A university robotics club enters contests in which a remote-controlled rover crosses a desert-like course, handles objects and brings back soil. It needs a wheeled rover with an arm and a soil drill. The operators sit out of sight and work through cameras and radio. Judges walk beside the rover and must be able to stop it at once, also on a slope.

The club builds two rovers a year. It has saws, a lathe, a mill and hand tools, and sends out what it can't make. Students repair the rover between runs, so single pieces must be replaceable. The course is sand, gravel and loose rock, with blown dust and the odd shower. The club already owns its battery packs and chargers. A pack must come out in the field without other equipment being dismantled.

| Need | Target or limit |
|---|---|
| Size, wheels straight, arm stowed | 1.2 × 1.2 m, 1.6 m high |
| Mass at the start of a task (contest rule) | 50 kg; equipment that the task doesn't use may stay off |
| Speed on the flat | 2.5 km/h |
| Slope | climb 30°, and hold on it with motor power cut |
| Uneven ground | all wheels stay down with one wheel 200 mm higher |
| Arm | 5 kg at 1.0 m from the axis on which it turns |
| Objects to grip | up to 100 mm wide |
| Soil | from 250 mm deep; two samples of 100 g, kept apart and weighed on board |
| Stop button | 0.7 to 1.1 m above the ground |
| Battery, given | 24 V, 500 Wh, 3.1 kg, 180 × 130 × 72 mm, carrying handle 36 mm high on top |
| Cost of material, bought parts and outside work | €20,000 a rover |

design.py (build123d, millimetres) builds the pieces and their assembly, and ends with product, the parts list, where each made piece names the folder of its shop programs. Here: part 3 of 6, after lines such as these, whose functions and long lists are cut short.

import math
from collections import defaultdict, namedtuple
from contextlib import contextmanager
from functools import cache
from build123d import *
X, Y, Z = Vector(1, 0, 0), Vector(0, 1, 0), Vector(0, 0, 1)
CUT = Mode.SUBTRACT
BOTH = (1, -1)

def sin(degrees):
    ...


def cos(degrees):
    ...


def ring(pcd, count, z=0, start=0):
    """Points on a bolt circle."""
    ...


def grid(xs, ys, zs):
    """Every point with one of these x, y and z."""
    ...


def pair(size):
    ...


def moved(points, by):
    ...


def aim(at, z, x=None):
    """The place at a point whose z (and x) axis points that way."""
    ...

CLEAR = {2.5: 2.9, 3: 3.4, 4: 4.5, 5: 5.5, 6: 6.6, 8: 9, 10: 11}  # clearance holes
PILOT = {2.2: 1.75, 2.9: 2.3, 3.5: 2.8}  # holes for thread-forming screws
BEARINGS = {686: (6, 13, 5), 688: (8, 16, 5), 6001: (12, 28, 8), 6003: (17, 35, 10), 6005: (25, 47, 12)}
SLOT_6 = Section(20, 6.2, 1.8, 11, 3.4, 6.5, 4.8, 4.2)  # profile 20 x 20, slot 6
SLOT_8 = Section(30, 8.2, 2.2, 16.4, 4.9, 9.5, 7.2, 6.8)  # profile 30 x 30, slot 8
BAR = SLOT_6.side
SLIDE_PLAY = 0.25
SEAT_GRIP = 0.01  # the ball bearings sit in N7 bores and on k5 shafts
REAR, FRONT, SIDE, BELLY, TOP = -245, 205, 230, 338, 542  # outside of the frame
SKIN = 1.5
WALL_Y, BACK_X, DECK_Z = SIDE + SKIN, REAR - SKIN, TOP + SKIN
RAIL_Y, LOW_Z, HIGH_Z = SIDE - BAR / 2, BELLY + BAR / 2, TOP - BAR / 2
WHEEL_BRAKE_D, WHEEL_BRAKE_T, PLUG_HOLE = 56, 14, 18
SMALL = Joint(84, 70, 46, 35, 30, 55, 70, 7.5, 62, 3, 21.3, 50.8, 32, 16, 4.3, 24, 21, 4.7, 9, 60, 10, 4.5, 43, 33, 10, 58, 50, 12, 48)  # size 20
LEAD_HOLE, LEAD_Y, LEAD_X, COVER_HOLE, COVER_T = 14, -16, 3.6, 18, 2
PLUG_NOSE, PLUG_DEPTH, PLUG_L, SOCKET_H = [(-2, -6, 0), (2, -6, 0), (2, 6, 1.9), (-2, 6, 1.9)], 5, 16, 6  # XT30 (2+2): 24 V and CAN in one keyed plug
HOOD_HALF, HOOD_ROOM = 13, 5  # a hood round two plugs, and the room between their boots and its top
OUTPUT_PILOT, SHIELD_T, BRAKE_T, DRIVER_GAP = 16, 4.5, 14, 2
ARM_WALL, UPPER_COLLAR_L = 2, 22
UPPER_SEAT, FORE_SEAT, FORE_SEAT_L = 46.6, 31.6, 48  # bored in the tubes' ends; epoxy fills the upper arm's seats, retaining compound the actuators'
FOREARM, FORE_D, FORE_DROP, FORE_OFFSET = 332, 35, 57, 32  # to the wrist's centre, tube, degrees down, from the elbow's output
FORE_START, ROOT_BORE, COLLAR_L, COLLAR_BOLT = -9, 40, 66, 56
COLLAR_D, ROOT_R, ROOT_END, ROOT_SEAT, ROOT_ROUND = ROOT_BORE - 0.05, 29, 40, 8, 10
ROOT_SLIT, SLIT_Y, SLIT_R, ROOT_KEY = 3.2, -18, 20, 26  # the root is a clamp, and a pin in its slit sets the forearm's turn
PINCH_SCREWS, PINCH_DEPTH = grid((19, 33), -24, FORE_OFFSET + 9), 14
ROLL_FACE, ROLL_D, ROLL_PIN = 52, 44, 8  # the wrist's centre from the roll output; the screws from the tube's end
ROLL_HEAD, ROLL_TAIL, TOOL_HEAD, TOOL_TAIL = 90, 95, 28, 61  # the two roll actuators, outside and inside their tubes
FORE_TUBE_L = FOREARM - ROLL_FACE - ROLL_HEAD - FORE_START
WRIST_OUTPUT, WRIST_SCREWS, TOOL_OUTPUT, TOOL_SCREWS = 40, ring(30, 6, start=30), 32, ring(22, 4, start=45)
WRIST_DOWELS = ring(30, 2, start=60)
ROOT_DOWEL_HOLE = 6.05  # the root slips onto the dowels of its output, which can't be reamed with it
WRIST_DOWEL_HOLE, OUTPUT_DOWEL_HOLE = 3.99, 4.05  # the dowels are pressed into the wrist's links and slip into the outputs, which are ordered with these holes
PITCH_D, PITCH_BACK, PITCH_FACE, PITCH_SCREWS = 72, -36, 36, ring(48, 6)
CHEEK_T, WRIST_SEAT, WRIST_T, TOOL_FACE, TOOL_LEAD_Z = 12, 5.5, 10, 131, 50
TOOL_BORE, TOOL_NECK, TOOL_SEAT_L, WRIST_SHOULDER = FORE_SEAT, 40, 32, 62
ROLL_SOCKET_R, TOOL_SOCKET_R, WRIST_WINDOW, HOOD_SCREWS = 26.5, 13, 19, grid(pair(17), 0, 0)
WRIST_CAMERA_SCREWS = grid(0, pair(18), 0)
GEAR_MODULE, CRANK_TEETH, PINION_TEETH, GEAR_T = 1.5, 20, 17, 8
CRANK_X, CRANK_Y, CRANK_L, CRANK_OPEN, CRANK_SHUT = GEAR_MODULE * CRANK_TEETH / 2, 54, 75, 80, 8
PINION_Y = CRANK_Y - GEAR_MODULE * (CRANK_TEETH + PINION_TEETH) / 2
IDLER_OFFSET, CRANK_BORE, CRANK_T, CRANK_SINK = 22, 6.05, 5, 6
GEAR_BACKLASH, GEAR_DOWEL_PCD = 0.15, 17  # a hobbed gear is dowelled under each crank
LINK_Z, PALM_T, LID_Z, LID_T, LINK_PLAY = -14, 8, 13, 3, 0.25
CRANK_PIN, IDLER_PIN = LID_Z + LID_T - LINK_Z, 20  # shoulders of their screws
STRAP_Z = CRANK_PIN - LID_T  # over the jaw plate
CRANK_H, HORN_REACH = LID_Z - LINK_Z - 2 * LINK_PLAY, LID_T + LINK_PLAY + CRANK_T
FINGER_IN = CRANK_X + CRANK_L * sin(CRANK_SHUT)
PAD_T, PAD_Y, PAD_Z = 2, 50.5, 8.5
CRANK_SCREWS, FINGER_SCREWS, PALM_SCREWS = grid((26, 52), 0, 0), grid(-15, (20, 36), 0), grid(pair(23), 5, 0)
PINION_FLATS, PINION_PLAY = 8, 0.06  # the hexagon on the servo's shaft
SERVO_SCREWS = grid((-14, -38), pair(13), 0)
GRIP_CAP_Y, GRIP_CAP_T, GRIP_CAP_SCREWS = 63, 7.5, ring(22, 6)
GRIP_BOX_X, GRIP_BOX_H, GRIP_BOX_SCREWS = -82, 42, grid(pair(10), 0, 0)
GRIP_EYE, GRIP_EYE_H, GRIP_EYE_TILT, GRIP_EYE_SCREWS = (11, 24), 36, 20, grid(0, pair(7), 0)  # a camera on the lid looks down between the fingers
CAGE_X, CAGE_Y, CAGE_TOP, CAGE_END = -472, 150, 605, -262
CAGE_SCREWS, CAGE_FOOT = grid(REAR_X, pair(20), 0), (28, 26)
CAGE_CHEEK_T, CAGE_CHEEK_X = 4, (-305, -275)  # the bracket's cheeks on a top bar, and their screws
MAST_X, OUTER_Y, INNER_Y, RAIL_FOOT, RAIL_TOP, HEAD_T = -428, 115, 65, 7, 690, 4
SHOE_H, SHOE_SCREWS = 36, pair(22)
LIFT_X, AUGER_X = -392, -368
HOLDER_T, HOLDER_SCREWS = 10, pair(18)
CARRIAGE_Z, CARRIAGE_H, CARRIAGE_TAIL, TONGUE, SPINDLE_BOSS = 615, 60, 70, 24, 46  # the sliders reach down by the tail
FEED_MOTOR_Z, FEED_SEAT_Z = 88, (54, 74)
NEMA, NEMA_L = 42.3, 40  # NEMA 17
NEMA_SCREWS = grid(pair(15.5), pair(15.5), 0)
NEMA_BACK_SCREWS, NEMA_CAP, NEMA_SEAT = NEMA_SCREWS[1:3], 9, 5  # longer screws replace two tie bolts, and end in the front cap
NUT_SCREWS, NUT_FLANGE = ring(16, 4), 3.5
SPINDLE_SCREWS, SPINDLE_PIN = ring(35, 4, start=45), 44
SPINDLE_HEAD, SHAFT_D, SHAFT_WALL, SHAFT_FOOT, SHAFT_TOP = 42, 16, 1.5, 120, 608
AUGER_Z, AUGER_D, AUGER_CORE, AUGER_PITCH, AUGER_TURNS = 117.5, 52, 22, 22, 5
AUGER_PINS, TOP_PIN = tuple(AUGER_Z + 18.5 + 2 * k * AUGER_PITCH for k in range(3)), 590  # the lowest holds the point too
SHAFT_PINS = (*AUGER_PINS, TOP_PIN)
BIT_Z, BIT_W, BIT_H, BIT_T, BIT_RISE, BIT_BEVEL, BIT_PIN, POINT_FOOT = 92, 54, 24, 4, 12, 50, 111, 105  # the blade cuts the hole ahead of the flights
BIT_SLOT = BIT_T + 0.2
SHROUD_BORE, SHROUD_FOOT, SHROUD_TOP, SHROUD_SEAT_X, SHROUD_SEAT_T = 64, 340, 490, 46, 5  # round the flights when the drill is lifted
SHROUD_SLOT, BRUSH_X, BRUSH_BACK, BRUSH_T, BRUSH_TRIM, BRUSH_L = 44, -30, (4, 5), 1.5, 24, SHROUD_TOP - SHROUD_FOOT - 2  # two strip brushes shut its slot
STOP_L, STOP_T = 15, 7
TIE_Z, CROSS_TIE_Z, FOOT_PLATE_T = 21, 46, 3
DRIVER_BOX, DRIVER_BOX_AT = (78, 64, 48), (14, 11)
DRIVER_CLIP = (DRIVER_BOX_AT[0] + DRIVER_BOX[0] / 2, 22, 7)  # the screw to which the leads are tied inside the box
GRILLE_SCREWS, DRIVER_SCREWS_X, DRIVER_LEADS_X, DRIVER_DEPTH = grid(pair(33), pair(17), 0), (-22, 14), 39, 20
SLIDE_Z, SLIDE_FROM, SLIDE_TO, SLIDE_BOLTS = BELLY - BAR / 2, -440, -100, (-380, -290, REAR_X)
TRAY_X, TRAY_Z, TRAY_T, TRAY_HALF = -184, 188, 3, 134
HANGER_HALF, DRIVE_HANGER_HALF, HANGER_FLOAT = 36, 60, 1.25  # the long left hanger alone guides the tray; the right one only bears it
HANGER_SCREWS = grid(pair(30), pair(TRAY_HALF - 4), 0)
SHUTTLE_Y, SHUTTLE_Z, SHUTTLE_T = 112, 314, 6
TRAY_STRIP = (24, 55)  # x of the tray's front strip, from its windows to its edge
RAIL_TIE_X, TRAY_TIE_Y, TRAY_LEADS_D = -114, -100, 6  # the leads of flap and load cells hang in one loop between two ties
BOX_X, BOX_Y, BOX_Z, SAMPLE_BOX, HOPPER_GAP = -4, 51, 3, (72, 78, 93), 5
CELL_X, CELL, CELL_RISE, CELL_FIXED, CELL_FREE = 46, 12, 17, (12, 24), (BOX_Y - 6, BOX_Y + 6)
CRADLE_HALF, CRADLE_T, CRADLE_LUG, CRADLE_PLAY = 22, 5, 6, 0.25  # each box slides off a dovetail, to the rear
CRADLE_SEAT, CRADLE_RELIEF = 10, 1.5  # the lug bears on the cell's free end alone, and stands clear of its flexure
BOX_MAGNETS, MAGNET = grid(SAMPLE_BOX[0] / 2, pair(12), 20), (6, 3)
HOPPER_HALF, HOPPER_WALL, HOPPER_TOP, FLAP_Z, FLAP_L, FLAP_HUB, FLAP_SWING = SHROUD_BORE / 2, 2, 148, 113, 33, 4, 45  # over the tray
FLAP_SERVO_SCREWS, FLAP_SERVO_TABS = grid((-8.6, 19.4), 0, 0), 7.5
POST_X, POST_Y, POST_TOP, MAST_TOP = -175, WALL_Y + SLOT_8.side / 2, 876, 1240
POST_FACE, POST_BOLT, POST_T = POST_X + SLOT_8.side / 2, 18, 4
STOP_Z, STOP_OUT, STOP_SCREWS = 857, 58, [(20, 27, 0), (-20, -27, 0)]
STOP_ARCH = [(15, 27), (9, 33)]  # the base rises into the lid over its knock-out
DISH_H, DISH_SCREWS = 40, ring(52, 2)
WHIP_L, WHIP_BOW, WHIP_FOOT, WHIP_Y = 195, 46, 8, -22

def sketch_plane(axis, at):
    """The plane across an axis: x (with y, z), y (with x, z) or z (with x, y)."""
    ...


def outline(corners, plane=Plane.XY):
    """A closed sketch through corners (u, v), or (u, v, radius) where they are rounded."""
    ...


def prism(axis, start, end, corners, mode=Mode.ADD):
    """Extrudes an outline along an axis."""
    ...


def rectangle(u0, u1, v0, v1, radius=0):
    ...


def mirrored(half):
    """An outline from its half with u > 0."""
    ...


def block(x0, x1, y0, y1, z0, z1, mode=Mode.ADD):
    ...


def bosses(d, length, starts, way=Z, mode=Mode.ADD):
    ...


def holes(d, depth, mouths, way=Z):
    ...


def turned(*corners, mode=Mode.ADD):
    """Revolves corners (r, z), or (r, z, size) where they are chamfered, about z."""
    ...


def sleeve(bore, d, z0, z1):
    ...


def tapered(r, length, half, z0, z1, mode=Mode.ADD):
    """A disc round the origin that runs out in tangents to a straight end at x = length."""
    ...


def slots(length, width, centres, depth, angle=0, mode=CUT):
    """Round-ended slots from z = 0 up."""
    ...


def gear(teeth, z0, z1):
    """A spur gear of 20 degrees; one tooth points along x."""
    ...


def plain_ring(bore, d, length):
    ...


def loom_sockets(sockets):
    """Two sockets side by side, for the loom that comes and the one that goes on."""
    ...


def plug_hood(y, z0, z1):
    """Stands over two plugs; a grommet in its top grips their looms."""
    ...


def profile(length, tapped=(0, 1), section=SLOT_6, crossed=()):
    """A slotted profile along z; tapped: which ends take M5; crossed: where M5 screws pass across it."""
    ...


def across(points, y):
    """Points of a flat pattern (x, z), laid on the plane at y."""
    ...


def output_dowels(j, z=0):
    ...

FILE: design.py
@cache
def make_forearm_root():
    """On the elbow's output at z = 0; the forearm leaves along x, and two screws across the slit clamp it."""
    top = FORE_OFFSET + ROOT_BORE / 2 + 3
    with BuildPart() as root:
        tapered(ROOT_R, ROOT_END, ROOT_R, 0, top)
        fillet(root.edges().group_by(Axis.Z)[-1].sort_by(Axis.X)[:-1], ROOT_ROUND)
        holes(ROOT_BORE, COLLAR_L, [(FORE_START, 0, FORE_OFFSET)], X)
        holes(OUTPUT_PILOT, 2.5, [(0, 0, 0)])
        holes(ROOT_DOWEL_HOLE, 7.5, output_dowels(SMALL))
        holes(CLEAR[5], ROOT_SEAT, ring(SMALL.bolts, 6, start=30))
        holes(10, top, ring(SMALL.bolts, 6, ROOT_SEAT, 30))
        prism("z", FORE_OFFSET - ROOT_SLIT / 2, FORE_OFFSET + ROOT_SLIT / 2, rectangle(FORE_START, ROOT_END + 2 * SLIT_R, -ROOT_R - 2 * SLIT_R, SLIT_Y, SLIT_R), CUT)
        holes(7.5, top, PINCH_SCREWS)
        holes(CLEAR[4], PINCH_SCREWS[0][2] - FORE_OFFSET, PINCH_SCREWS, -Z)
        holes(4, PINCH_DEPTH, level(PINCH_SCREWS, FORE_OFFSET), -Z)
    return root.part

@cache
def make_forearm_collar():
    with BuildPart() as collar:
        turned((FORE_D / 2 + 0.05, 0), (COLLAR_D / 2, 0, 0.5), (COLLAR_D / 2, COLLAR_L, 1), (FORE_D / 2 + 0.05, COLLAR_L, 0.4))
        holes(CLEAR[4], COLLAR_D + 2, [(-COLLAR_D / 2 - 1, 0, COLLAR_BOLT)], X)
        holes(3, 4, [(0, COLLAR_D / 2, ROOT_KEY - FORE_START)], -Y)
    return collar.part


@cache
def make_forearm_tube():
    with BuildPart() as tube:
        sleeve(FORE_D - 2 * ARM_WALL, FORE_D, 0, FORE_TUBE_L)
        holes(FORE_SEAT, FORE_SEAT_L + 1, [(0, 0, FORE_TUBE_L)], -Z)
        holes(CLEAR[4], FORE_D + 2, [(-FORE_D / 2 - 1, 0, COLLAR_BOLT)], X)
        for way in (X, Y):
            holes(CLEAR[3], FORE_D + 2, [way * (-FORE_D / 2 - 1) + Z * (FORE_TUBE_L - ROLL_PIN)], way)
    return tube.part


ROLL_SOCKETS, TOOL_SOCKETS = aim((ROLL_SOCKET_R, 0, ROLL_HEAD), Z, Y), aim((-TOOL_SOCKET_R, 0, TOOL_FACE - TOOL_LEAD_Z), -X, Y)


def tube_actuator(output, head, seat_length, tail):
    """Its output's face is z = 0; its tail lies in a tube."""
    room, seat, step = output / 2 + 0.2, FORE_SEAT / 2 - 0.05, head + seat_length
    turned((room, 2), (ROLL_D / 2, 2, 0.5), (ROLL_D / 2, head, 1), (seat, head), (seat, step), (15, step + 1), (15, head + tail, 1), (0, head + tail), (0, 9.2), (room, 9.2))
    for way in (X, Y, -X, -Y):
        holes(3, 8, [way * FORE_SEAT / 2 + Z * (head + ROLL_PIN)], -way)


@cache
def make_roll_actuator():
    """Its sockets stand on its head, outside the tube."""
    with BuildPart() as case:
        tube_actuator(WRIST_OUTPUT, ROLL_HEAD, FORE_SEAT_L, ROLL_TAIL)
        prism("z", ROLL_HEAD - 16, ROLL_HEAD, rectangle(ROLL_SOCKET_R - 8, ROLL_SOCKET_R + 8, -8, 8, 2))
        loom_sockets(ROLL_SOCKETS)
    return case.part


@cache
def make_tool_actuator():
    """Its sockets lie sunk in its tail, which slides into the bore without its leads."""
    with BuildPart() as case:
        tube_actuator(TOOL_OUTPUT, TOOL_HEAD, TOOL_SEAT_L, TOOL_TAIL)
        block(-TOOL_NECK, -TOOL_SOCKET_R, -10, 10, TOOL_FACE - TOOL_LEAD_Z - 8, TOOL_HEAD + TOOL_TAIL, CUT)
        loom_sockets(TOOL_SOCKETS)
    return case.part


def output_disc(d, screws, dowels=()):
    with BuildPart() as output:
        turned((0, 0), (d / 2, 0, 0.5), (d / 2, 9), (0, 9))
        holes(4, 8, screws)
        if dowels:
            holes(OUTPUT_DOWEL_HOLE, 8, dowels)
    return output.part


@cache
def make_wrist_output():
    return output_disc(WRIST_OUTPUT, WRIST_SCREWS, WRIST_DOWELS)


@cache
def make_tool_output():
    return output_disc(TOOL_OUTPUT, TOOL_SCREWS)


@cache
def make_pitch_actuator():
    back, room = PITCH_FACE - PITCH_BACK, WRIST_OUTPUT / 2 + 0.2
    with BuildPart() as case:
        turned((room, 2), (PITCH_D / 2, 2, 1), (PITCH_D / 2, back, 0.5), (0, back), (0, 9.2), (room, 9.2))
        holes(4, 8, moved(PITCH_SCREWS, Z * back), -Z)
    return case.part


@cache
def make_pitch_socket():
    with BuildPart() as socket:
        prism("z", 0, 18, rectangle(-9, 9, -5, 5, 2))
    return socket.part


@cache
def make_wrist_bracket():
    """About the wrist's centre: x the pitch axis, z along the forearm."""
    back, half = PITCH_BACK - WRIST_T, ROLL_D / 2
    with BuildPart() as bracket:
        with BuildSketch(sketch_plane("x", back)) as plate:
            Circle(30)
            Rectangle(ROLL_D, ROLL_FACE, align=(Align.CENTER, Align.MAX))
            fillet(plate.vertices().filter_by_position(Axis.Y, -25, -15), 8.5)
        extrude(amount=WRIST_T)
        block(back, half, -half, half, -ROLL_FACE, WRIST_T - ROLL_FACE)
        holes(22, WRIST_T, [(back, 0, 0)], X)
        holes(CLEAR[4], WRIST_T, upright_at(back, PITCH_SCREWS), X)
        holes(CLEAR[4], WRIST_T, moved(WRIST_SCREWS, Z * -ROLL_FACE))
        holes(WRIST_DOWEL_HOLE, WRIST_T, moved(WRIST_DOWELS, Z * -ROLL_FACE))
    return bracket.part


@cache
def make_wrist_arm():
    """From the pitch output round to the tool's axis, z."""
    out, start, end, half, neck = PITCH_FACE + CHEEK_T, PITCH_D / 2 + 2, TOOL_FACE - TOOL_HEAD, ROLL_D / 2, TOOL_NECK / 2
    with BuildPart() as arm:
        prism("y", -half, half, [(PITCH_FACE, 0), (out, 0), (out, WRIST_SHOULDER, 18), (-half, WRIST_SHOULDER), (-half, start, 3), (PITCH_FACE, start, 6.5)])
        bosses(ROLL_D, CHEEK_T, [(PITCH_FACE, 0, 0)], X)
        bosses(TOOL_NECK, end - WRIST_SHOULDER, [(0, 0, WRIST_SHOULDER)])
        holes(TOOL_BORE, end, [(0, 0, start + 2)])
        holes(WRIST_WINDOW, half - 10, [(0, -half, TOOL_LEAD_Z)], Y)  # the tool actuator's plugs stand through it
        holes(3, 8, moved(HOOD_SCREWS, Vector(0, -half, TOOL_LEAD_Z)), Y)
        holes(12, ROLL_D, [(PITCH_FACE - 7, -half, TOOL_LEAD_Z)], Y)
        for way in (X, Y):
            holes(CLEAR[3], TOOL_NECK, [way * -neck + Z * (end - ROLL_PIN)], way)
        holes(CLEAR[4], CHEEK_T, upright_at(out, WRIST_SCREWS), -X)
        holes(7.5, CHEEK_T - WRIST_SEAT, upright_at(out, WRIST_SCREWS), -X)
        holes(WRIST_DOWEL_HOLE, CHEEK_T, upright_at(out, WRIST_DOWELS), -X)
        holes(3, 9, [(out, y, 0) for _, y, _ in WRIST_CAMERA_SCREWS], -X)
    return arm.part


WRIST_HOOD, WRIST_HOOD_H = aim((0, -ROLL_D / 2, TOOL_LEAD_Z), -Y, X), TOOL_SOCKET_R + PLUG_L + HOOD_ROOM + COVER_T - ROLL_D / 2


@cache
def make_wrist_hood():
    """Shuts the wrist arm's window, and takes the pull of both loops."""
    with BuildPart() as hood:
        prism("z", 0, COVER_T, rectangle(-ROLL_D / 2 + 1, ROLL_D / 2 - 1, -6, 6, 3))
        plug_hood(0, 0, WRIST_HOOD_H)
        holes(CLEAR[3], COVER_T, HOOD_SCREWS)
    return hood.part


@cache
def make_wrist_camera():
    with BuildPart() as camera:
        prism("z", 0, 34, rectangle(-14, 14, -14, 14, 2))
        prism("z", 0, 2.5, rectangle(-6, 6, -22, 22, 3))
        bosses(12, 5, [(14, 0, 19)], X)
        holes(7, 1, [(19, 0, 19)], -X)
        holes(CLEAR[3], 2.5, WRIST_CAMERA_SCREWS)
    return camera.part


# ---- Gripper
def finger_pivots():
    return [(s * x, y, 0) for s in BOTH for x, y in ((CRANK_X, CRANK_Y), (CRANK_X + IDLER_OFFSET, CRANK_Y - IDLER_OFFSET))]


@cache
def make_palm():
    with BuildPart() as palm:
        prism("z", LINK_Z, LID_Z, rectangle(-30, 30, 0, 10, 2))
        block(-14.7, 14.7, 0, 10, LINK_Z - 6, LINK_Z)
        holes(CLEAR[4], 10, across(TOOL_SCREWS, 0), Y)
        holes(7.6, 4.2, across(TOOL_SCREWS, 10), -Y)
        holes(CLEAR[4], LID_Z - LINK_Z, moved(PALM_SCREWS, Z * LINK_Z))
    return palm.part


@cache
def make_palm_plate():
    with BuildPart() as plate:
        prism("z", 0, PALM_T, mirrored([(0, 16), (15, 16, 2), (15, 0, 1), (30, 0, 2), (47, 24, 8), (47, 40, 8), (24, 64, 8)]))
        holes(5, PALM_T, finger_pivots())
        holes(4, PALM_T, PALM_SCREWS)
    return plate.part


@cache
def make_gripper_lid():
    servo = Vector(-CRANK_X, PINION_Y)
    with BuildPart() as lid:
        prism("z", 0, LID_T, [(GRIP_BOX_X - 20, 0, 4), (44, 0, 4), (44, 56, 10), (16, 84, 10), (-16, 84, 10), (-50, 48, 10), (GRIP_BOX_X - 20, 48, 10)])
        holes(21, LID_T, [servo])
        holes(CLEAR[3], LID_T, moved(SERVO_SCREWS, servo))
        holes(6.1, LID_T, grid(pair(CRANK_X), CRANK_Y, 0))
        holes(CLEAR[4], LID_T, PALM_SCREWS)
        holes(CLEAR[3], LID_T, moved(GRIP_BOX_SCREWS, Vector(GRIP_BOX_X, PINION_Y)))
        holes(CLEAR[3], LID_T, moved(GRIP_EYE_SCREWS, Vector(GRIP_EYE)))
        holes(2.5, LID_T, moved(GRIP_CAP_SCREWS, Y * GRIP_CAP_Y))
    return lid.part


@cache
def make_gripper_cap():
    with BuildPart() as cap:
        turned((0, 0), (19, 0), (19, GRIP_CAP_T, 1.5), (0, GRIP_CAP_T))
        holes(11, 4.8, grid(pair(CRANK_X), CRANK_Y - GRIP_CAP_Y, 0))  # over the heads of the cranks' pins
        holes(CLEAR[2.5], GRIP_CAP_T, GRIP_CAP_SCREWS)
    return cap.part


@cache
def make_gripper_servo():
    with BuildPart() as servo:
        prism("z", 0, 56, rectangle(-44.5, 14, -16.75, 16.75, 3))
        holes(20.4, 3, [(0, 0, 0)])
        holes(3, 7, SERVO_SCREWS)
    return servo.part


@cache
def make_servo_horn():
    with BuildPart() as horn:
        bosses(20, HORN_REACH + 2.8, [(0, 0, -HORN_REACH)])
        prism("z", 0.3 - HORN_REACH - GEAR_T, -HORN_REACH, [(x, y, 1) for x, y, _ in ring(PINION_FLATS / cos(30), 6)])
        holes(4, 10, [(0, 0, 0.3 - HORN_REACH - GEAR_T)])
    return horn.part


@cache
def make_gripper_controller():
    with BuildPart() as box:
        prism("y", -16, 16, mirrored([(19, 0), (19, GRIP_BOX_H - 8), (13, GRIP_BOX_H)]))
        holes(6, WHIP_FOOT, [(0, 0, GRIP_BOX_H)], -Z)
        holes(3, 7, GRIP_BOX_SCREWS)
    return box.part


@cache
def make_gripper_camera():
    lens, way = (0, 9, GRIP_EYE_H), Vector(0, cos(GRIP_EYE_TILT), -sin(GRIP_EYE_TILT))
    with BuildPart() as camera:
        prism("z", 0, GRIP_EYE_H + 8, rectangle(-11, 11, -11, 11, 2))
        bosses(12, 7, [lens], way)
        holes(7, 1, [Vector(lens) + way * 7], -way)
        holes(3, 7, GRIP_EYE_SCREWS)
    return camera.part


CRANK_PHASE = -90 / CRANK_TEETH  # a gear is turned a quarter pitch on its crank, so that two equal ones mesh
CRANK_LEAD = (CRANK_OPEN + CRANK_PHASE - 180) % (360 / CRANK_TEETH)  # of the gear's tooth that is nearest to the pinion
PINION_PHASE = 90 + (180 - CRANK_LEAD * CRANK_TEETH) / PINION_TEETH


def gear_dowels(turn=0, z=0):
    return ring(GEAR_DOWEL_PCD, 2, z, 90 + turn)


@cache
def make_finger_crank():
    with BuildPart() as crank:
        tapered(13.5, CRANK_L, 8, 0, CRANK_T)
        bosses(18, CRANK_T, [(CRANK_L, 0, 0)])
        holes(CRANK_BORE, CRANK_T, grid((0, CRANK_L), 0, 0))
        holes(4, CRANK_T, gear_dowels(CRANK_PHASE))
        holes(3, CRANK_T, CRANK_SCREWS)
    return crank.part


@cache
def make_finger_gear():
    with BuildPart() as wheel:
        gear(CRANK_TEETH, 0, GEAR_T)
        Hole(CRANK_BORE / 2)
        holes(4, GEAR_T, gear_dowels())
    return wheel.part


@cache
def make_finger_pinion():
    with BuildPart() as pinion:
        gear(PINION_TEETH, 0, GEAR_T)
        prism("z", 0, GEAR_T, [(x, y, 0.6) for x, y, _ in ring((PINION_FLATS + PINION_PLAY) / cos(30), 6)], CUT)
    return pinion.part


def make_pinion_washer():
    return plain_ring(4.3, 12, 1)


@cache
def make_crank_body():
    height = CRANK_H - CRANK_T
    with BuildPart() as body:
        bosses(24, height, [(0, 0, 0)])
        bosses(20, height, [(CRANK_L, 0, 0)])
        prism("z", 0, height, [(0, -7), (20, -7, 8), (38, -10, 12), (58, -7, 8), (CRANK_L, -7), (CRANK_L, 7), (58, 7, 8), (38, 10, 12), (20, 7, 8), (0, 7)])
        holes(6.3, height, grid((0, CRANK_L), 0, 0))
        holes(GEAR_MODULE * (CRANK_TEETH + 3), GEAR_T, [(0, 0, height)], -Z)
        holes(CLEAR[3], height, CRANK_SCREWS)
        holes(6.2, CRANK_SINK, CRANK_SCREWS)
    return body.part


@cache
def make_finger_idler():
    height = IDLER_PIN - 2 * LINK_PLAY
    with BuildPart() as idler:
        bosses(14, height, grid((0, CRANK_L), 0, 0))
        block(0, CRANK_L, -4.5, 4.5, 0, height)
        holes(6.2, height, grid((0, CRANK_L), 0, 0))
    return idler.part


def make_crank_spacer():
    return plain_ring(6.2, 10, STRAP_Z - IDLER_PIN)


@cache
def make_jaw_plate():
    with BuildPart() as jaw:
        prism("z", -PALM_T / 2, PALM_T / 2, [(-23, 43, 2), (-23, 10, 3), (-9, -6, 8), (23, -35, 7), (36, -23, 7), (8, 8, 10), (-7, 43, 2)])
        holes(5, PALM_T, [(0, 0, -PALM_T / 2), (IDLER_OFFSET, -IDLER_OFFSET, -PALM_T / 2)])
        holes(CLEAR[4], PALM_T, moved(FINGER_SCREWS, Z * -PALM_T / 2))
    return jaw.part


@cache
def make_jaw_strap():
    """Ties the heads of a jaw's two pins to each other and to the finger."""
    pins = [(0, 0, -LID_T / 2), (IDLER_OFFSET, -IDLER_OFFSET, -LID_T / 2)]
    with BuildPart() as strap:
        with BuildSketch() as plan:
            SlotCenterPoint((IDLER_OFFSET / 2, -IDLER_OFFSET / 2), (0, 0), 13)
            add(outline([(-22, 42, 3), (-22, 12, 6), (-4, -5), (6, 0), (-8, 42, 3)]))
        extrude(plan.sketch, LID_T / 2, both=True)
        holes(6.05, LID_T, pins)
        holes(CLEAR[3], LID_T, moved(FINGER_SCREWS, Z * -LID_T / 2))
    return strap.part


def finger_half():
    return FINGER_IN - PAD_T + FINGER_SCREWS[0][0]


@cache
def make_finger_tip():
    """Stands on the jaw plate at z = 0 and reaches over its end."""
    with BuildPart() as tip:
        prism("x", -finger_half(), finger_half(), [(13, 0), (43.3, 0), (43.3, -11), (60, -11, 6), (60, STRAP_Z, 8), (13, STRAP_Z, 2)])
        holes(PILOT[3.5], 13, [(0, y, 0) for _, y, _ in FINGER_SCREWS])
        holes(PILOT[2.9], 11, [(0, y, STRAP_Z) for _, y, _ in FINGER_SCREWS], -Z)
    return tip.part


@cache
def make_finger_pad():
    with BuildPart() as pad:
        prism("z", 0, PAD_T, rectangle(-16, 16, -9, 9, 3))
    return pad.part


# ---- Drill
def make_cage_top_bar():
    return profile(CAGE_END - CAGE_X - BAR / 2)


def make_cage_low_bar():
    return profile(BACK_X - CAGE_X - BAR / 2, (0,))


def make_cage_post():
    return profile(CAGE_TOP - LOW_Z - BAR)


def make_cage_cross_bar():
    return profile(2 * CAGE_Y - BAR)


def make_drill_rail():
    return profile(RAIL_TOP - RAIL_FOOT)


def make_slide_rail():
    return profile(SLIDE_TO - SLIDE_FROM, (1,), SLOT_6, tuple(x - SLIDE_FROM for x in SLIDE_BOLTS))


def angle_bracket(leg, width, t, first, second):
    """Legs along +x and +y, between two webs; first and second: (place, d) of their holes."""
    with BuildPart() as bracket:
        prism("z", -width / 2, width / 2, [(0, 0), (leg, 0), (leg, t + 1), (t + 1, leg), (0, leg)])
        block(t, leg, t, leg, 2.5 - width / 2, width / 2 - 2.5, CUT)
        holes(first[1], t, [(first[0], 0, 0)], Y)
        holes(second[1], t, [(0, second[0], 0)], X)
    return bracket.part


CAGE_GUSSET_BOLT, CAGE_GUSSET_T = 15, 3


@cache
def make_cage_gusset():
    return angle_bracket(22, 18, CAGE_GUSSET_T, (CAGE_GUSSET_BOLT, CLEAR[4]), (CAGE_GUSSET_BOLT, CLEAR[4]))


@cache
def make_cage_bracket():
    """Stands on the frame in a notch of the deck, and holds the end of a top bar between its cheeks; y = 0 on the bar."""
    top, toe, half = CAGE_TOP + BAR / 2 + 2, REAR + CAGE_FOOT[0], BAR / 2 + CAGE_CHEEK_T
    with BuildPart() as bracket:
        prism("z", TOP, DECK_Z + 4, rectangle(REAR, toe, -CAGE_FOOT[1], CAGE_FOOT[1], 4))
        prism("y", -half, half, [(REAR, DECK_Z), (toe, DECK_Z), (REAR + 12, top, 4), (CAGE_END, top), (CAGE_END, CAGE_TOP - 12), (REAR, DECK_Z + 28)])
        for s in BOTH:
            prism("y", s * BAR / 2, s * half, rectangle(CAGE_CHEEK_X[0] - 8, CAGE_END + 4, CAGE_TOP - BAR / 2, CAGE_TOP + BAR / 2, 3))
        holes(CLEAR[4], 2 * half, grid(CAGE_CHEEK_X, -half, CAGE_TOP), Y)
        holes(CLEAR[5], 8, [(CAGE_END, 0, CAGE_TOP)], X)
        holes(9.5, 40, [(CAGE_END + 8, 0, CAGE_TOP)], X)
        holes(CLEAR[4], SKIN + 4, moved(CAGE_SCREWS, Z * TOP))
    return bracket.part


def rail_grip(floor, back, lip=7, play=SLIDE_PLAY):
    """The section of a slider: two cheeks with tongues in a profile's slots, closed toward +v."""
    side, tongue = BAR / 2 + play, SLOT_6.mouth / 2 - SLIDE_PLAY
    half = [(16, back), (16, -lip), (side, -lip), (side, -tongue), (6.6, -tongue), (6.6, tongue), (side, tongue), (side, floor)]
    return mirrored(half)


SHOE_BACK, SHOE_T = CAGE_Y - BAR / 2 - OUTER_Y, 6


@cache
def make_guide_shoe():
    with BuildPart() as shoe:
        prism("z", -BAR / 2, SHOE_H - BAR / 2, rail_grip(BAR / 2 + SLIDE_PLAY, SHOE_BACK))
        block(-28, 28, SHOE_BACK - SHOE_T, SHOE_BACK, -BAR / 2, BAR / 2)
        holes(CLEAR[4], SHOE_T, grid(SHOE_SCREWS, SHOE_BACK, 0), -Y)
    return shoe.part


@cache
def make_rail_stop():
    with BuildPart() as stop:
        block(-10, 10, -STOP_L / 2, STOP_L / 2, 0, STOP_T)
        block(5.5, 10, -STOP_L / 2, STOP_L / 2, 3, STOP_T, CUT)  # seat of an end switch
        Hole(CLEAR[4] / 2)
    return stop.part


@cache
def make_end_switch():
    with BuildPart() as switch:
        block(5.5, 10, -6, 6, 3, STOP_T)
    return switch.part


@cache
def make_head_plate():
    lift = Vector(LIFT_X - MAST_X, -OUTER_Y)
    with BuildPart() as plate:
        prism("z", 0, HEAD_T, [(-11, -126, 2), (8, -126, 2), (14, -137, 3), (58, -137, 3), (58, -90, 4), (22, -70, 8), (22, 70, 8), (44, 96, 4), (44, 126, 3), (-11, 126, 2)])
        holes(CLEAR[5], HEAD_T, grid(0, pair(OUTER_Y) + pair(INNER_Y), 0))
        holes(22.5, HEAD_T, [lift])
        holes(CLEAR[3], HEAD_T, moved(NEMA_SCREWS, lift))
        holes(10, HEAD_T, [(0, 0, 0)])
        slots(12, 4.5, grid(30, (101, 119), 0), HEAD_T)  # ties of the cable chain
    return plate.part


@cache
def make_screw_bush():
    with BuildPart() as bush:
        turned((4.1, -HEAD_T - 1.7), (4.8, -HEAD_T - 1.7), (5.4, -HEAD_T - 0.2), (4.98, -HEAD_T - 0.2), (4.98, 0), (7.5, 0), (7.5, 1), (4.1, 1))
        block(0, 8, -1.3, 1.3, -HEAD_T - 2, 1, CUT)
    return bush.part


@cache
def make_foot_plate():
    half = (OUTER_Y - INNER_Y) / 2
    with BuildPart() as plate:
        prism("z", 0, FOOT_PLATE_T, rectangle(-13, 13, -half - 12, half + 12, 3))
        holes(CLEAR[5], FOOT_PLATE_T, grid(0, pair(half), 0))
    return plate.part


@cache
def make_foot_tie():
    half = (OUTER_Y - INNER_Y) / 2
    with BuildPart() as plate:
        prism("z", 0, FOOT_PLATE_T, rectangle(-13, 13, -half - 10, half + 10, 6))
        holes(CLEAR[4], FOOT_PLATE_T, grid(0, pair(half), 0))
    return plate.part


@cache
def make_cross_tie():
    with BuildPart() as plate:
        prism("z", 0, FOOT_PLATE_T, rectangle(-9, 9, -INNER_Y - BAR / 2, INNER_Y + BAR / 2, 6))
        holes(CLEAR[4], FOOT_PLATE_T, grid(0, pair(INNER_Y), 0))
    return plate.part


def nema_outline(play=0):
    half = NEMA / 2 + play
    return mirrored([(half - 4.5, -half), (half, 4.5 - half), (half, half - 4.5), (half - 4.5, half)])


@cache
def make_stepper(through_bolts):
    with BuildPart() as motor:
        prism("z", -NEMA_L, 0, nema_outline())
        bosses(22, 2, [(0, 0, 0)])
        holes(8.2, 12.2, [(0, 0, 2)], -Z)
        holes(3, 4.5, NEMA_SCREWS, -Z)
        if through_bolts:
            holes(3, NEMA_CAP, NEMA_BACK_SCREWS, -Z)
            holes(3.3, NEMA_L - NEMA_CAP, moved(NEMA_BACK_SCREWS, Z * -NEMA_L))
    return motor.part


@cache
def make_lead_screw(length):
    with BuildPart() as screw:
        turned((0, -10), (4, -10), (4, length, 0.8), (0, length))
    return screw.part


@cache
def make_lead_nut():
    with BuildPart() as nut:
        turned((4.05, -10), (5.1, -10), (5.1, 0), (11, 0), (11, NUT_FLANGE), (5.1, NUT_FLANGE), (5.1, 5), (4.05, 5))
        holes(CLEAR[3], NUT_FLANGE, NUT_SCREWS)
    return nut.part


@cache
def make_nut_holder():
    """On the right top bar, whose middle is y = 0."""
    reach = CAGE_Y - OUTER_Y
    with BuildPart() as holder:
        prism("z", 0, HOLDER_T, mirrored([(25, -10, 3), (25, 9, 3), (13, 9), (13, reach + 13, 8)]))
        holes(10.5, HOLDER_T, [(0, reach, 0)])
        holes(PILOT[2.9], HOLDER_T, moved(NUT_SCREWS, Y * reach))
        holes(CLEAR[4], HOLDER_T, grid(HOLDER_SCREWS, 0, 0))
    return holder.part


@cache
def make_driver_box():
    (length, width, height), (x, y) = DRIVER_BOX, DRIVER_BOX_AT
    front, back = y - width / 2, y + width / 2
    with BuildPart() as box:
        prism("y", front, back, rectangle(x - length / 2, x + length / 2, 0, height, 3))
        block(x - length / 2 + 2.5, x + length / 2 - 2.5, front, back - 2.5, 3, height - 2.5, CUT)
        for u, v, _ in GRILLE_SCREWS:
            block(x + u * 0.88, x + u * 1.12, front, front + 10, height / 2 + v * 0.76, height / 2 + v * 1.3)
        holes(PILOT[2.9], 10, [(x + u, front, height / 2 + v) for u, v, _ in GRILLE_SCREWS], Y)
        bosses(8, NEMA_SEAT, NEMA_BACK_SCREWS)
        holes(CLEAR[3], NEMA_SEAT, NEMA_BACK_SCREWS)
        holes(6.5, 3, moved(NEMA_BACK_SCREWS, Z * height), -Z)
        holes(CLEAR[3], 3, moved(grid(DRIVER_SCREWS_X, back, height / 2), X * x), -Y)
        bosses(7, 6, [DRIVER_CLIP], -X)
        holes(PILOT[2.9], 6, [DRIVER_CLIP], -X)
        holes(PLUG_HOLE, 3, [(DRIVER_LEADS_X, 0, 0)])  # the leads leave downward, beside the motor
    return box.part


@cache
def make_driver_grille():
    length, _, height = DRIVER_BOX
    with BuildPart() as grille:
        prism("z", 0, 3, rectangle(-length / 2, length / 2, -height / 2, height / 2, 3))
        slots(54, 3.5, [(0, 7 * k) for k in range(-2, 3)], 3)
        holes(CLEAR[3], 3, GRILLE_SCREWS)
    return grille.part


@cache
def make_drill_driver():
    with BuildPart() as driver:
        block(-35, 35, -12, 12, 0, DRIVER_DEPTH)
        for k in range(-5, 3):  # fins beside its terminals
            block(6 * k - 1.5, 6 * k + 1.5, -12, 12, 12, DRIVER_DEPTH, CUT)
        holes(3, 7, grid(DRIVER_SCREWS_X, 0, 0))
    return driver.part


@cache
def make_feed_bracket():
    inside = INNER_Y - BAR / 2 - 0.5
    with BuildPart() as bracket:
        prism("z", FEED_MOTOR_Z - NEMA_SEAT, FEED_MOTOR_Z, rectangle(-22, 22, -inside, inside, 3))
        for s in BOTH:
            block(-BAR / 2 - 6, -BAR / 2, s * 30, s * (INNER_Y + BAR / 2), FEED_SEAT_Z[0] - 10, FEED_MOTOR_Z)
            prism("y", s * (inside - 4), s * inside, [(-BAR / 2, FEED_SEAT_Z[0] - 10), (18, FEED_MOTOR_Z - 5), (-BAR / 2, FEED_MOTOR_Z - 5)])
        prism("z", FEED_MOTOR_Z, FEED_MOTOR_Z + 3, rectangle(-20, 20, -NEMA / 2 - 3, NEMA / 2 + 3))
        prism("z", FEED_MOTOR_Z, FEED_MOTOR_Z + 3, nema_outline(0.2), CUT)  # the motor's seat
        holes(CLEAR[4], 6, grid(-BAR / 2, pair(INNER_Y), FEED_SEAT_Z), -X)
        holes(CLEAR[3], NEMA_SEAT, moved(NEMA_BACK_SCREWS, Z * FEED_MOTOR_Z), -Z)
    return bracket.part


@cache
def make_drill_carriage():
    """Slides on the inner rails; the feed nut sits at the origin, the spindle ahead of it on a tongue that passes the shroud's slot."""
    x, top, inside, half = AUGER_X - MAST_X, CARRIAGE_H, INNER_Y - 16, TONGUE / 2
    _, d, width = BEARINGS[6003]
    with BuildPart() as carriage:
        for s in BOTH:
            prism("z", -CARRIAGE_TAIL, top, [(u, s * (INNER_Y - v)) for u, v in rail_grip(BAR / 2 + SLIDE_PLAY, 16)])
            block(-14, x - d / 2 - 1, s * (half - 4), s * half, 0, top)
        for z0, z1 in ((0, top), (-CARRIAGE_TAIL, 12 - CARRIAGE_TAIL)):
            block(-16, -13, -inside, inside, z0, z1)
        for z0, z1 in ((0, width + 2), (top - 6, top)):
            prism("z", z0, z1, [(-16, -inside), (16, -inside), (24, -half, 3), (x, -half), (x, half), (24, half, 3), (16, inside), (-16, inside)])
            bosses(SPINDLE_BOSS, z1 - z0, [(x, 0, z0)])
        holes(10.5, top, [(0, 0, 0)])
        holes(PILOT[2.9], 6, moved(NUT_SCREWS, Z * top), -Z)
        holes(d + 0.4, width, [(x, 0, 0)])  # the bearing is bedded in epoxy, which sets while the spindle centres it on the motor
        holes(d - 4, width + 2, [(x, 0, 0)])
        holes(7.6, width + 2, moved(SPINDLE_SCREWS, X * x))
        holes(25.3, 6, [(x, 0, top)], -Z)
        holes(CLEAR[4], 6, moved(SPINDLE_SCREWS, Vector(x, 0, top)), -Z)
    return carriage.part


@cache
def make_spindle_motor():
    with BuildPart() as motor:
        turned((5.1, -2.5), (12.5, -2.5), (12.5, 0), (21, 0, 0.5), (21, 50), (20.5, 50), (20.5, 117, 2), (0, 117), (0, 5.2), (5.1, 5.2))
        holes(4, 8, SPINDLE_SCREWS)
    return motor.part


@cache
def make_spindle_shaft():
    with BuildPart() as shaft:
        turned((0, -22), (5, -22, 0.5), (5, 5), (0, 5))
        holes(4, 12, [(-6, 0, SPINDLE_PIN - CARRIAGE_H)], X)
    return shaft.part


@cache
def make_auger_spindle():
    """z = 0 under the carriage's bearing."""
    top, r = CARRIAGE_H - 9, (BEARINGS[6003][0] + SEAT_GRIP) / 2
    with BuildPart() as spindle:
        turned((SHAFT_D / 2 + 0.05, -SPINDLE_HEAD, 0.4), (11, -SPINDLE_HEAD, 1), (11, 0), (r, 0), (r, top, 0.8), (5.01, top, 0.3), (5.01, SHAFT_TOP - CARRIAGE_Z),
               (SHAFT_D / 2 + 0.05, SHAFT_TOP - CARRIAGE_Z))
        holes(4, 24, grid(-12, 0, (TOP_PIN - CARRIAGE_Z, SPINDLE_PIN)), X)
    return spindle.part


@cache
def make_auger_shaft():
    with BuildPart() as shaft:
        sleeve(SHAFT_D - 2 * SHAFT_WALL, SHAFT_D, SHAFT_FOOT, SHAFT_TOP)
        holes(4, SHAFT_D + 2, grid(-SHAFT_D / 2 - 1, 0, SHAFT_PINS), X)
    return shaft.part


@cache
def make_auger():
    """Right-handed: it lifts soil when it turns clockwise, seen from above."""
    top, root = AUGER_Z + AUGER_TURNS * AUGER_PITCH + 6, AUGER_CORE / 2 - 2
    with BuildPart() as flight:
        with BuildLine() as path:
            Helix(AUGER_PITCH, AUGER_PITCH, AUGER_CORE / 2)
        sweep(outline([(root, -0.5), (AUGER_D / 2, 0.5), (AUGER_D / 2, 3.5), (root, 4.5)], Plane.XZ), path.line, is_frenet=True)
    with BuildPart() as auger:
        with Locations((0, 0, (AUGER_Z - 1 + top) / 2)):
            Cylinder(AUGER_CORE / 2, top - AUGER_Z + 1, rotation=(0, 0, 45))
        with Locations(*[(0, 0, AUGER_Z + k * AUGER_PITCH) for k in range(AUGER_TURNS)]):
            add(flight.part)
        holes(SHAFT_D + 0.2, top, [(0, 0, 0)])
        holes(AUGER_CORE + 0.4, SHAFT_FOOT, [(0, 0, 0)])
        holes(4.3, AUGER_CORE + 2, grid(-AUGER_CORE / 2 - 1, 0, AUGER_PINS), X)
    return auger.part


def point_blank():
    r, spigot, top = AUGER_CORE / 2, SHAFT_D / 2 - SHAFT_WALL - 0.15, AUGER_PINS[0] + 7
    with BuildPart() as blank:
        turned((0, POINT_FOOT), (r - 3, POINT_FOOT), (r, POINT_FOOT + 3), (r, SHAFT_FOOT, 0.4), (spigot, SHAFT_FOOT), (spigot, top, 0.8), (0, top))
    return blank.part


@cache
def make_auger_point():
    """Holds the blade in a slot; its spigot is pinned in the shaft."""
    r = AUGER_CORE / 2
    with BuildPart() as point:
        add(point_blank())
        block(-r, r, -BIT_SLOT / 2, BIT_SLOT / 2, POINT_FOOT, BIT_Z + BIT_H, CUT)
        holes(4, AUGER_CORE, [(-r, 0, AUGER_PINS[0])], X)
        holes(4, AUGER_CORE + 2, [(0, -r - 1, BIT_PIN)], Y)
    return point.part


@cache
def make_auger_blade():
    """Its tip is the origin; each lip is ground back from the face that leads."""
    with BuildPart() as blade:
        prism("z", 0, BIT_T, mirrored([(0, 0), (BIT_W / 2, BIT_RISE), (BIT_W / 2, BIT_H, 2)]))
        for s, z in ((1, BIT_T), (-1, 0)):
            outward = Vector(s * BIT_RISE, -BIT_W / 2).normalized()
            split(bisect_by=Plane(origin=(0, 0, z), z_dir=outward * sin(BIT_BEVEL) - Z * s * cos(BIT_BEVEL)), keep=Keep.BOTTOM)
        holes(4.2, BIT_T, [(0, BIT_PIN - BIT_Z, 0)])
    return blade.part


def make_spring_pin():
    return plain_ring(2.4, 4, AUGER_CORE)


def brush_plan(play=0):
    """The back of a brush, whose bristles end on y = 0."""
    return rectangle(-BRUSH_BACK[0] / 2 - play, BRUSH_BACK[0] / 2 + play, BRUSH_TRIM - play, BRUSH_TRIM + BRUSH_BACK[1] + play)


@cache
def make_brush_back():
    with BuildPart() as back:
        prism("z", 0, BRUSH_L, brush_plan())
        add(make_brush_bristles(), mode=CUT)
    return back.part


@cache
def make_brush_bristles():
    """The carriage's tongue parts them as it passes, and they close behind it."""
    with BuildPart() as bristles:
        block(-BRUSH_T / 2, BRUSH_T / 2, 0, BRUSH_TRIM + BRUSH_BACK[1] - 1, 0, BRUSH_L)
    return bristles.part

@cache
def make_auger_shroud():
    """Catches what the flights throw off and drops it into the hopper; it bridges the cage's low bars."""
    r, seat, reach, web = SHROUD_BORE / 2, BELLY + BAR, CAGE_Y + BAR / 2, SHROUD_SEAT_X - 8
    with BuildPart() as shroud:
        prism("z", seat, seat + SHROUD_SEAT_T, rectangle(web, SHROUD_SEAT_X + 8, -reach, reach, 3))
        prism("x", web, web + 3, mirrored([(CAGE_Y - 8, seat), (CAGE_Y - 8, seat + 7), (r, seat + 20)]))
        prism("z", seat, seat + SHROUD_SEAT_T, [(0, -r), (web + 2, -2 * r), (web + 2, 2 * r), (0, r)])
        prism("y", -2, 2, [(r, seat), (SHROUD_SEAT_X + 8, seat), (SHROUD_SEAT_X + 8, seat + 20), (r + 1, SHROUD_TOP - 20), (r, SHROUD_TOP - 20)])
        bosses(SHROUD_BORE + 4, SHROUD_TOP - SHROUD_FOOT, [(0, 0, SHROUD_FOOT)])
        prism("z", SHROUD_FOOT, SHROUD_TOP, [(BRUSH_X - 4, -31, 2), (-10, -31), (-10, 31), (BRUSH_X - 4, 31, 2)])
        turned((0, SHROUD_FOOT), (r + 1, SHROUD_FOOT), (r, SHROUD_FOOT + 3), (r, SHROUD_TOP - 3), (r + 1, SHROUD_TOP), (0, SHROUD_TOP), mode=CUT)
        block(-SHROUD_BORE, 0, -SHROUD_SLOT / 2, SHROUD_SLOT / 2, SHROUD_FOOT, SHROUD_TOP, CUT)
        block(BRUSH_X - BRUSH_T / 2 - 0.25, BRUSH_X + BRUSH_T / 2 + 0.25, -BRUSH_TRIM, BRUSH_TRIM, SHROUD_TOP - BRUSH_L, SHROUD_TOP, CUT)
        for s in BOTH:
            prism("z", SHROUD_TOP - BRUSH_L, SHROUD_TOP, [(BRUSH_X + u, s * v) for u, v, _ in brush_plan(0.15)], CUT)
        holes(CLEAR[4], SHROUD_SEAT_T, grid(SHROUD_SEAT_X, pair(CAGE_Y), seat))
    return shroud.part


# ---- Sample shuttle
def hanger(half, play):
    """About the middle of a slide rail, y outboard."""
    low, face = TRAY_Z - SLIDE_Z, TRAY_HALF - CAGE_Y
    prism("x", -half, half, [(u, -v) for u, v in rail_grip(13.5, 17.5, 5, play)])
    block(-half, half, face - 8, face, -22, -13.5)
    prism("y", face - 8, face, mirrored([(24, -15), (24, -70, 20), (42, low + 32, 6), (42, low)]))
    for s in BOTH:
        prism("y", face - 8, face, [(s * 3, -28, 3), (s * 18, -28, 3), (s * 18, -80, 5), (s * 8, -96, 3), (s * 3, -90, 2)], CUT)
    holes(PILOT[3.5], 12, [(x, y - CAGE_Y, low) for x, y, _ in HANGER_SCREWS if y > 0])


@cache
def make_tray_hanger():
    with BuildPart() as part:
        hanger(HANGER_HALF, HANGER_FLOAT)
    return part.part


@cache
def make_drive_hanger():
    face, nut = TRAY_HALF - CAGE_Y, Vector(0, SHUTTLE_Y - CAGE_Y, SHUTTLE_Z - SLIDE_Z)
    with BuildPart() as part:
        hanger(DRIVE_HANGER_HALF, SLIDE_PLAY)
        prism("x", -4, 4, [(face - 1, nut.Z - 20), (face - 1, nut.Z + 13), (nut.Y - 13, nut.Z + 13, 8), (nut.Y - 13, nut.Z - 13, 8)])
        holes(10.5, 8, [nut - X * 4], X)
        holes(PILOT[2.9], 8, [nut + Vector(-4, u, v) for u, v, _ in NUT_SCREWS], X)
    return part.part


@cache
def make_sample_tray():
    with BuildPart() as tray:
        prism("z", 0, TRAY_T, rectangle(-42, TRAY_STRIP[1], -TRAY_HALF - 2, TRAY_HALF + 2, 4))
        for s in BOTH:
            prism("z", 0, TRAY_T, rectangle(-28, TRAY_STRIP[0], s * 12, s * 112, 10), CUT)
            holes(CLEAR[4], TRAY_T, grid(CELL_X, [s * y for y in CELL_FIXED], 0))
        holes(4, TRAY_T, grid(CELL_X, pair(BOX_Y), 0))
        holes(CLEAR[4], TRAY_T, HANGER_SCREWS)
    return tray.part


@cache
def make_cell_spacer():
    """Carries both load cells, and the hopper whose flap sends the auger's soil into one box or the other."""
    eave, x, out = BOX_Z + SAMPLE_BOX[2] + HOPPER_GAP, BOX_X - CELL_X, HOPPER_HALF + HOPPER_WALL
    lip, gap = Vector(sin(FLAP_SWING - 2.5), cos(FLAP_SWING - 2.5)) * (FLAP_L + 0.7), BOX_Y - SAMPLE_BOX[1] / 2 + 2.5
    tabs = [(x + HOPPER_HALF + FLAP_SERVO_TABS, y, FLAP_Z) for y, _, _ in FLAP_SERVO_SCREWS]
    with BuildPart() as spacer:
        block(-CELL / 2, CELL / 2, -CELL_FIXED[1] - 5, CELL_FIXED[1] + 5, 0, CELL_RISE)
        prism("y", -2, 2, [(CELL / 2, CELL_RISE), (CELL / 2, eave - 12), (x + out, eave), (x - out, eave), (-CELL / 2 - 8, 50), (-CELL / 2, CELL_RISE)])
        prism("x", x - out, x + out, mirrored([(gap, eave), (gap, eave + 1), (FLAP_HUB + 0.5, FLAP_Z - 2)]))
        holes(2 * FLAP_HUB + 0.8, 2 * HOPPER_HALF, [(x - HOPPER_HALF, 0, FLAP_Z)], X)
        for s in BOTH:  # the hopper
            prism("x", x + s * HOPPER_HALF, x + s * out, mirrored([(30, eave, 3), (out + 1, HOPPER_TOP - 8), (out + 1, HOPPER_TOP)]))
            prism("x", x - out, x + out, [(s * HOPPER_HALF, HOPPER_TOP), (s * lip.X, FLAP_Z + lip.Y), (s * (lip.X + 1.5), FLAP_Z + lip.Y - 1.3), (s * (out + 1), HOPPER_TOP)])
        bosses(5, FLAP_SERVO_TABS - 1, tabs, -X)
        holes(PILOT[2.2], 6, tabs, -X)
        holes(12, HOPPER_WALL, [(x + HOPPER_HALF, 0, FLAP_Z)], X)
        holes(4.4, HOPPER_WALL, [(x - out, 0, FLAP_Z)], X)
        holes(CLEAR[4], CELL_RISE, grid(0, pair(CELL_FIXED[0]) + pair(CELL_FIXED[1]), 0))
    return spacer.part


@cache
def make_soil_flap():
    """Turns about z and stands along x."""
    half = HOPPER_HALF - 0.4
    with BuildPart() as flap:
        tapered(FLAP_HUB, FLAP_L, 0.6, -half, half)
        holes(4.95, 4, [(0, 0, half)], -Z)  # the servo's spline is bedded in epoxy
        holes(4.15, 8, [(0, 0, -half)])
    return flap.part


@cache
def make_flap_servo():
    """Its spline leaves z = 0 toward -z."""
    with BuildPart() as servo:
        block(-6, 16.8, -6.1, 6.1, 6, 28.5)
        block(-10.8, 21.6, -6.1, 6.1, FLAP_SERVO_TABS, FLAP_SERVO_TABS + 2.5)
        bosses(11.5, 6, [(0, 0, 0)])
        holes(5, 3, [(0, 0, 0)])
        holes(2.4, 2.5, moved(FLAP_SERVO_SCREWS, Z * FLAP_SERVO_TABS))
    return servo.part


@cache
def make_flap_spline():
    with BuildPart() as spline:
        turned((0, -4), (2.4, -4, 0.3), (2.4, 2.8), (0, 2.8))
    return spline.part


@cache
def make_load_cell():
    middle = (CELL_FIXED[1] + CELL_FREE[0]) / 2
    with BuildPart() as cell:
        block(-CELL / 2, CELL / 2, CELL_FIXED[0] - 6, CELL_FREE[1] + 6, -CELL / 2, CELL / 2)
        holes(8, CELL, grid(-CELL / 2, (middle - 2.5, middle + 2.5), 0), X)
        holes(4, CELL, grid(0, CELL_FIXED + CELL_FREE, -CELL / 2))
    return cell.part


def dovetail(play=0):
    """The section of a cradle's tongue."""
    return mirrored([(CRADLE_HALF - 3 + play, BOX_Z), (CRADLE_HALF + play, BOX_Z + CRADLE_T + play)])


@cache
def make_box_cradle():
    """Stays screwed to its load cell, and carries the box on a tongue; z = 0 on the tray."""
    front, x, lug = SAMPLE_BOX[0] / 2, CELL_X - BOX_X, CELL_RISE + CELL
    back = x - CELL / 2 - 1.5
    with BuildPart() as cradle:
        prism("x", 8 - front, front, dovetail())
        block(front, back, -CRADLE_HALF, CRADLE_HALF, BOX_Z, lug + CRADLE_LUG)
        prism("z", lug, lug + CRADLE_LUG, [(back, -CRADLE_HALF), (x + 7, -12, 3), (x + 7, 12, 3), (back, CRADLE_HALF)])
        for s in BOTH:
            block(back, x + CELL, s * CRADLE_SEAT, s * CRADLE_HALF, lug, lug + CRADLE_RELIEF, CUT)
        holes(CLEAR[4], CRADLE_LUG, grid(x, [y - BOX_Y for y in CELL_FREE], lug))
        holes(MAGNET[0] + 0.2, MAGNET[1], BOX_MAGNETS, X)
    return cradle.part


@cache
def make_sample_box():
    """z = 0 on the tray."""
    length, width, height = SAMPLE_BOX
    top = BOX_Z + height
    with BuildPart() as box:
        prism("z", BOX_Z, top, rectangle(-length / 2, length / 2, -width / 2, width / 2, 4))
        prism("z", top - 9, top, rectangle(-length / 2 - 1, length / 2 + 1, -width / 2 - 1, width / 2 + 1, 5))
        prism("z", BOX_Z + 2, top, rectangle(2 - length / 2, length / 2 - 2, 2 - width / 2, width / 2 - 2, 2), CUT)
        prism("x", -length / 2, length / 2, dovetail(CRADLE_PLAY + 2))
        prism("x", 6 - length / 2, length / 2, dovetail(CRADLE_PLAY), CUT)
        bosses(MAGNET[0] + 4, MAGNET[1] + 1.5, BOX_MAGNETS, -X)
        holes(MAGNET[0] + 0.2, MAGNET[1], BOX_MAGNETS, -X)
    return box.part


@cache
def make_shuttle_bracket():
    """On the end of the left slide rail: x toward the rail, y up."""
    rail = Vector(CAGE_Y - SHUTTLE_Y, SLIDE_Z - SHUTTLE_Z)
    with BuildPart() as bracket:
        prism("z", 0, SHUTTLE_T, rectangle(-22, rail.X + 11, -22, 23, 3))
        block(rail.X - 10, rail.X + 10, rail.Y - 15, rail.Y - 10.2, -14, 0)
        holes(22.5, SHUTTLE_T, [(0, 0, 0)])
        holes(CLEAR[3], SHUTTLE_T, NEMA_SCREWS)
        holes(CLEAR[5], SHUTTLE_T, [rail])
    return bracket.part


def tie_band(inside):
    with BuildSketch() as band:
        add(outline(inside))
        offset(amount=1.2)
        add(outline(inside), mode=CUT)
    extrude(band.sketch, 3.6, dir=Z)


def bar_tie(length, height):
    """Round a bar of this section, and the leads that lie on its +x side."""
    x, y, r = length / 2, height / 2, TRAY_LEADS_D / 2
    inside = [(-x, -y), (x, -y), (x + r, -r), (x + 2 * r, -r), (x + 2 * r, r), (x + r, r), (x, y), (-x, y)]
    with BuildPart() as tie:
        tie_band(inside)
        block(-3, 3, -y - 5, -y - 0.5, -0.7, 4.3)
    return tie.part


@cache
def make_rail_tie():
    return bar_tie(BAR, BAR)


@cache
def make_tray_tie():
    return bar_tie(TRAY_STRIP[1] - TRAY_STRIP[0], TRAY_T)


# ---- Posts: x and y from the post's middle
def make_stop_post():
    return profile(POST_TOP - BELLY, (), SLOT_8)


def make_mast():
    return profile(MAST_TOP - BELLY, (), SLOT_8)


@cache
def make_post_bracket():
    return angle_bracket(30, 24, POST_T, (POST_BOLT, CLEAR[4]), (SLOT_8.side / 2, CLEAR[5]))


def post_tie(inside):
    with BuildPart() as tie:
        tie_band(inside)
        block(-SLOT_8.side / 2 - 5, -SLOT_8.side / 2 - 0.5, 4, 10, -0.7, 4.3)
    return tie.part


@cache
def make_post_tie():
    """Keeps the leads in the post's slots."""
    half = SLOT_8.side / 2
    return post_tie(rectangle(-half, half, -half, half))


@cache
def make_mast_tie():
    """Passes over the leads on the mast's front and outer face."""
    half = SLOT_8.side / 2
    lead = half + 5.2
    return post_tie([(-half, -half), (half, -half), (lead, 6), (lead, 10), (8, lead), (-13, lead), (-half, half)])


def post_socket(z0, z1, screw_z):
    """Cuts the room for a post, and the seat of the M5 screw that holds it."""
    half = SLOT_8.side / 2
    block(-half - 0.3, half, -half - 0.2, half + 0.2, z0, z1, CUT)
    holes(CLEAR[5], POST_T, [(half, 0, screw_z)], X)
    holes(10, 30, [(half + POST_T, 0, screw_z)], X)


STOP_SCREW_Z, DISH_SCREW_Z, BEACON_SCREW_Z = STOP_Z - 8, POST_TOP - 7, MAST_TOP - 14


@cache
def make_stop_bracket():
    far = -STOP_OUT - 34
    with BuildPart() as bracket:
        prism("x", -34, 34, [(22, STOP_Z), (far, STOP_Z), (far, STOP_Z - 5), (-22, STOP_Z - 17), (22, STOP_Z - 17)])
        prism("z", STOP_Z - 20, STOP_Z, mirrored([(34, far, 3), (34, -26, 6), (23, 22, 4)]), Mode.INTERSECT)
        post_socket(STOP_Z - 20, STOP_Z, STOP_SCREW_Z)
        for x0, x1, y0, y1 in ((-9, 7, -21, -14), (-21, -14, -12, -5), (14, 20, -13, -7)):  # channels for the leads on the mast
            block(x0, x1, y0, y1, STOP_Z - 20, STOP_Z, CUT)
        holes(CLEAR[4], 20, moved(STOP_SCREWS, Vector(0, -STOP_OUT, STOP_Z)), -Z)
        holes(8.5, 20, moved(STOP_SCREWS, Vector(0, -STOP_OUT, STOP_Z - 4)), -Z)
        holes(12, 20, [(0, -STOP_OUT + 18, STOP_Z)], -Z)
    return bracket.part


@cache
def make_stop_base():
    with BuildPart() as base:
        prism("z", 0, 27, rectangle(-34, 34, -34, 34, 5))
        prism("z", 2.5, 27, rectangle(-31.5, 31.5, -31.5, 31.5, 3), CUT)
        bosses(10, 9, STOP_SCREWS)
        prism("y", -34, -31.5, mirrored(STOP_ARCH))
        holes(22, 1.2, [(0, -34, 16)], Y)
        holes(4, 9, STOP_SCREWS)
        holes(12, 3, [(0, 18, 0)])
    return base.part


@cache
def make_stop_lid():
    with BuildPart() as lid:
        prism("z", 27, 53, rectangle(-34, 34, -34, 34, 5))
        fillet(lid.edges().group_by(Axis.Z)[-1], 3)
        prism("z", 27, 50.5, rectangle(-31.5, 31.5, -31.5, 31.5, 3), CUT)
        prism("y", -34, -31.5, mirrored(STOP_ARCH), CUT)
        holes(22.3, 2.5, [(0, 0, 50.5)])
    return lid.part


@cache
def make_stop_button():
    with BuildPart() as button:
        turned((0, 12), (11, 12), (11, 53), (14.5, 53), (14.5, 62), (16, 62), (17, 74), (20, 75), (20, 82, 2), (0, 83))
    return button.part


@cache
def make_antenna_holder():
    top = POST_TOP + DISH_H
    with BuildPart() as holder:
        prism("z", POST_TOP - 14, POST_TOP + 4, rectangle(-19, 19, -19, 19, 3))
        turned((14, POST_TOP), (18, POST_TOP), (18, top - 4), (31, top - 4), (31, top), (14, top))
        post_socket(POST_TOP - 14, POST_TOP, DISH_SCREW_Z)
        holes(CLEAR[3], 4, moved(DISH_SCREWS, Z * top), -Z)
        holes(8, 10, [(0, 10, POST_TOP + 16)], Y)
    return holder.part


@cache
def make_satellite_antenna():
    with BuildPart() as antenna:
        turned((0, 0), (31, 0), (31, 16, 3), (0, 16))
        holes(3, 7, DISH_SCREWS)
    return antenna.part
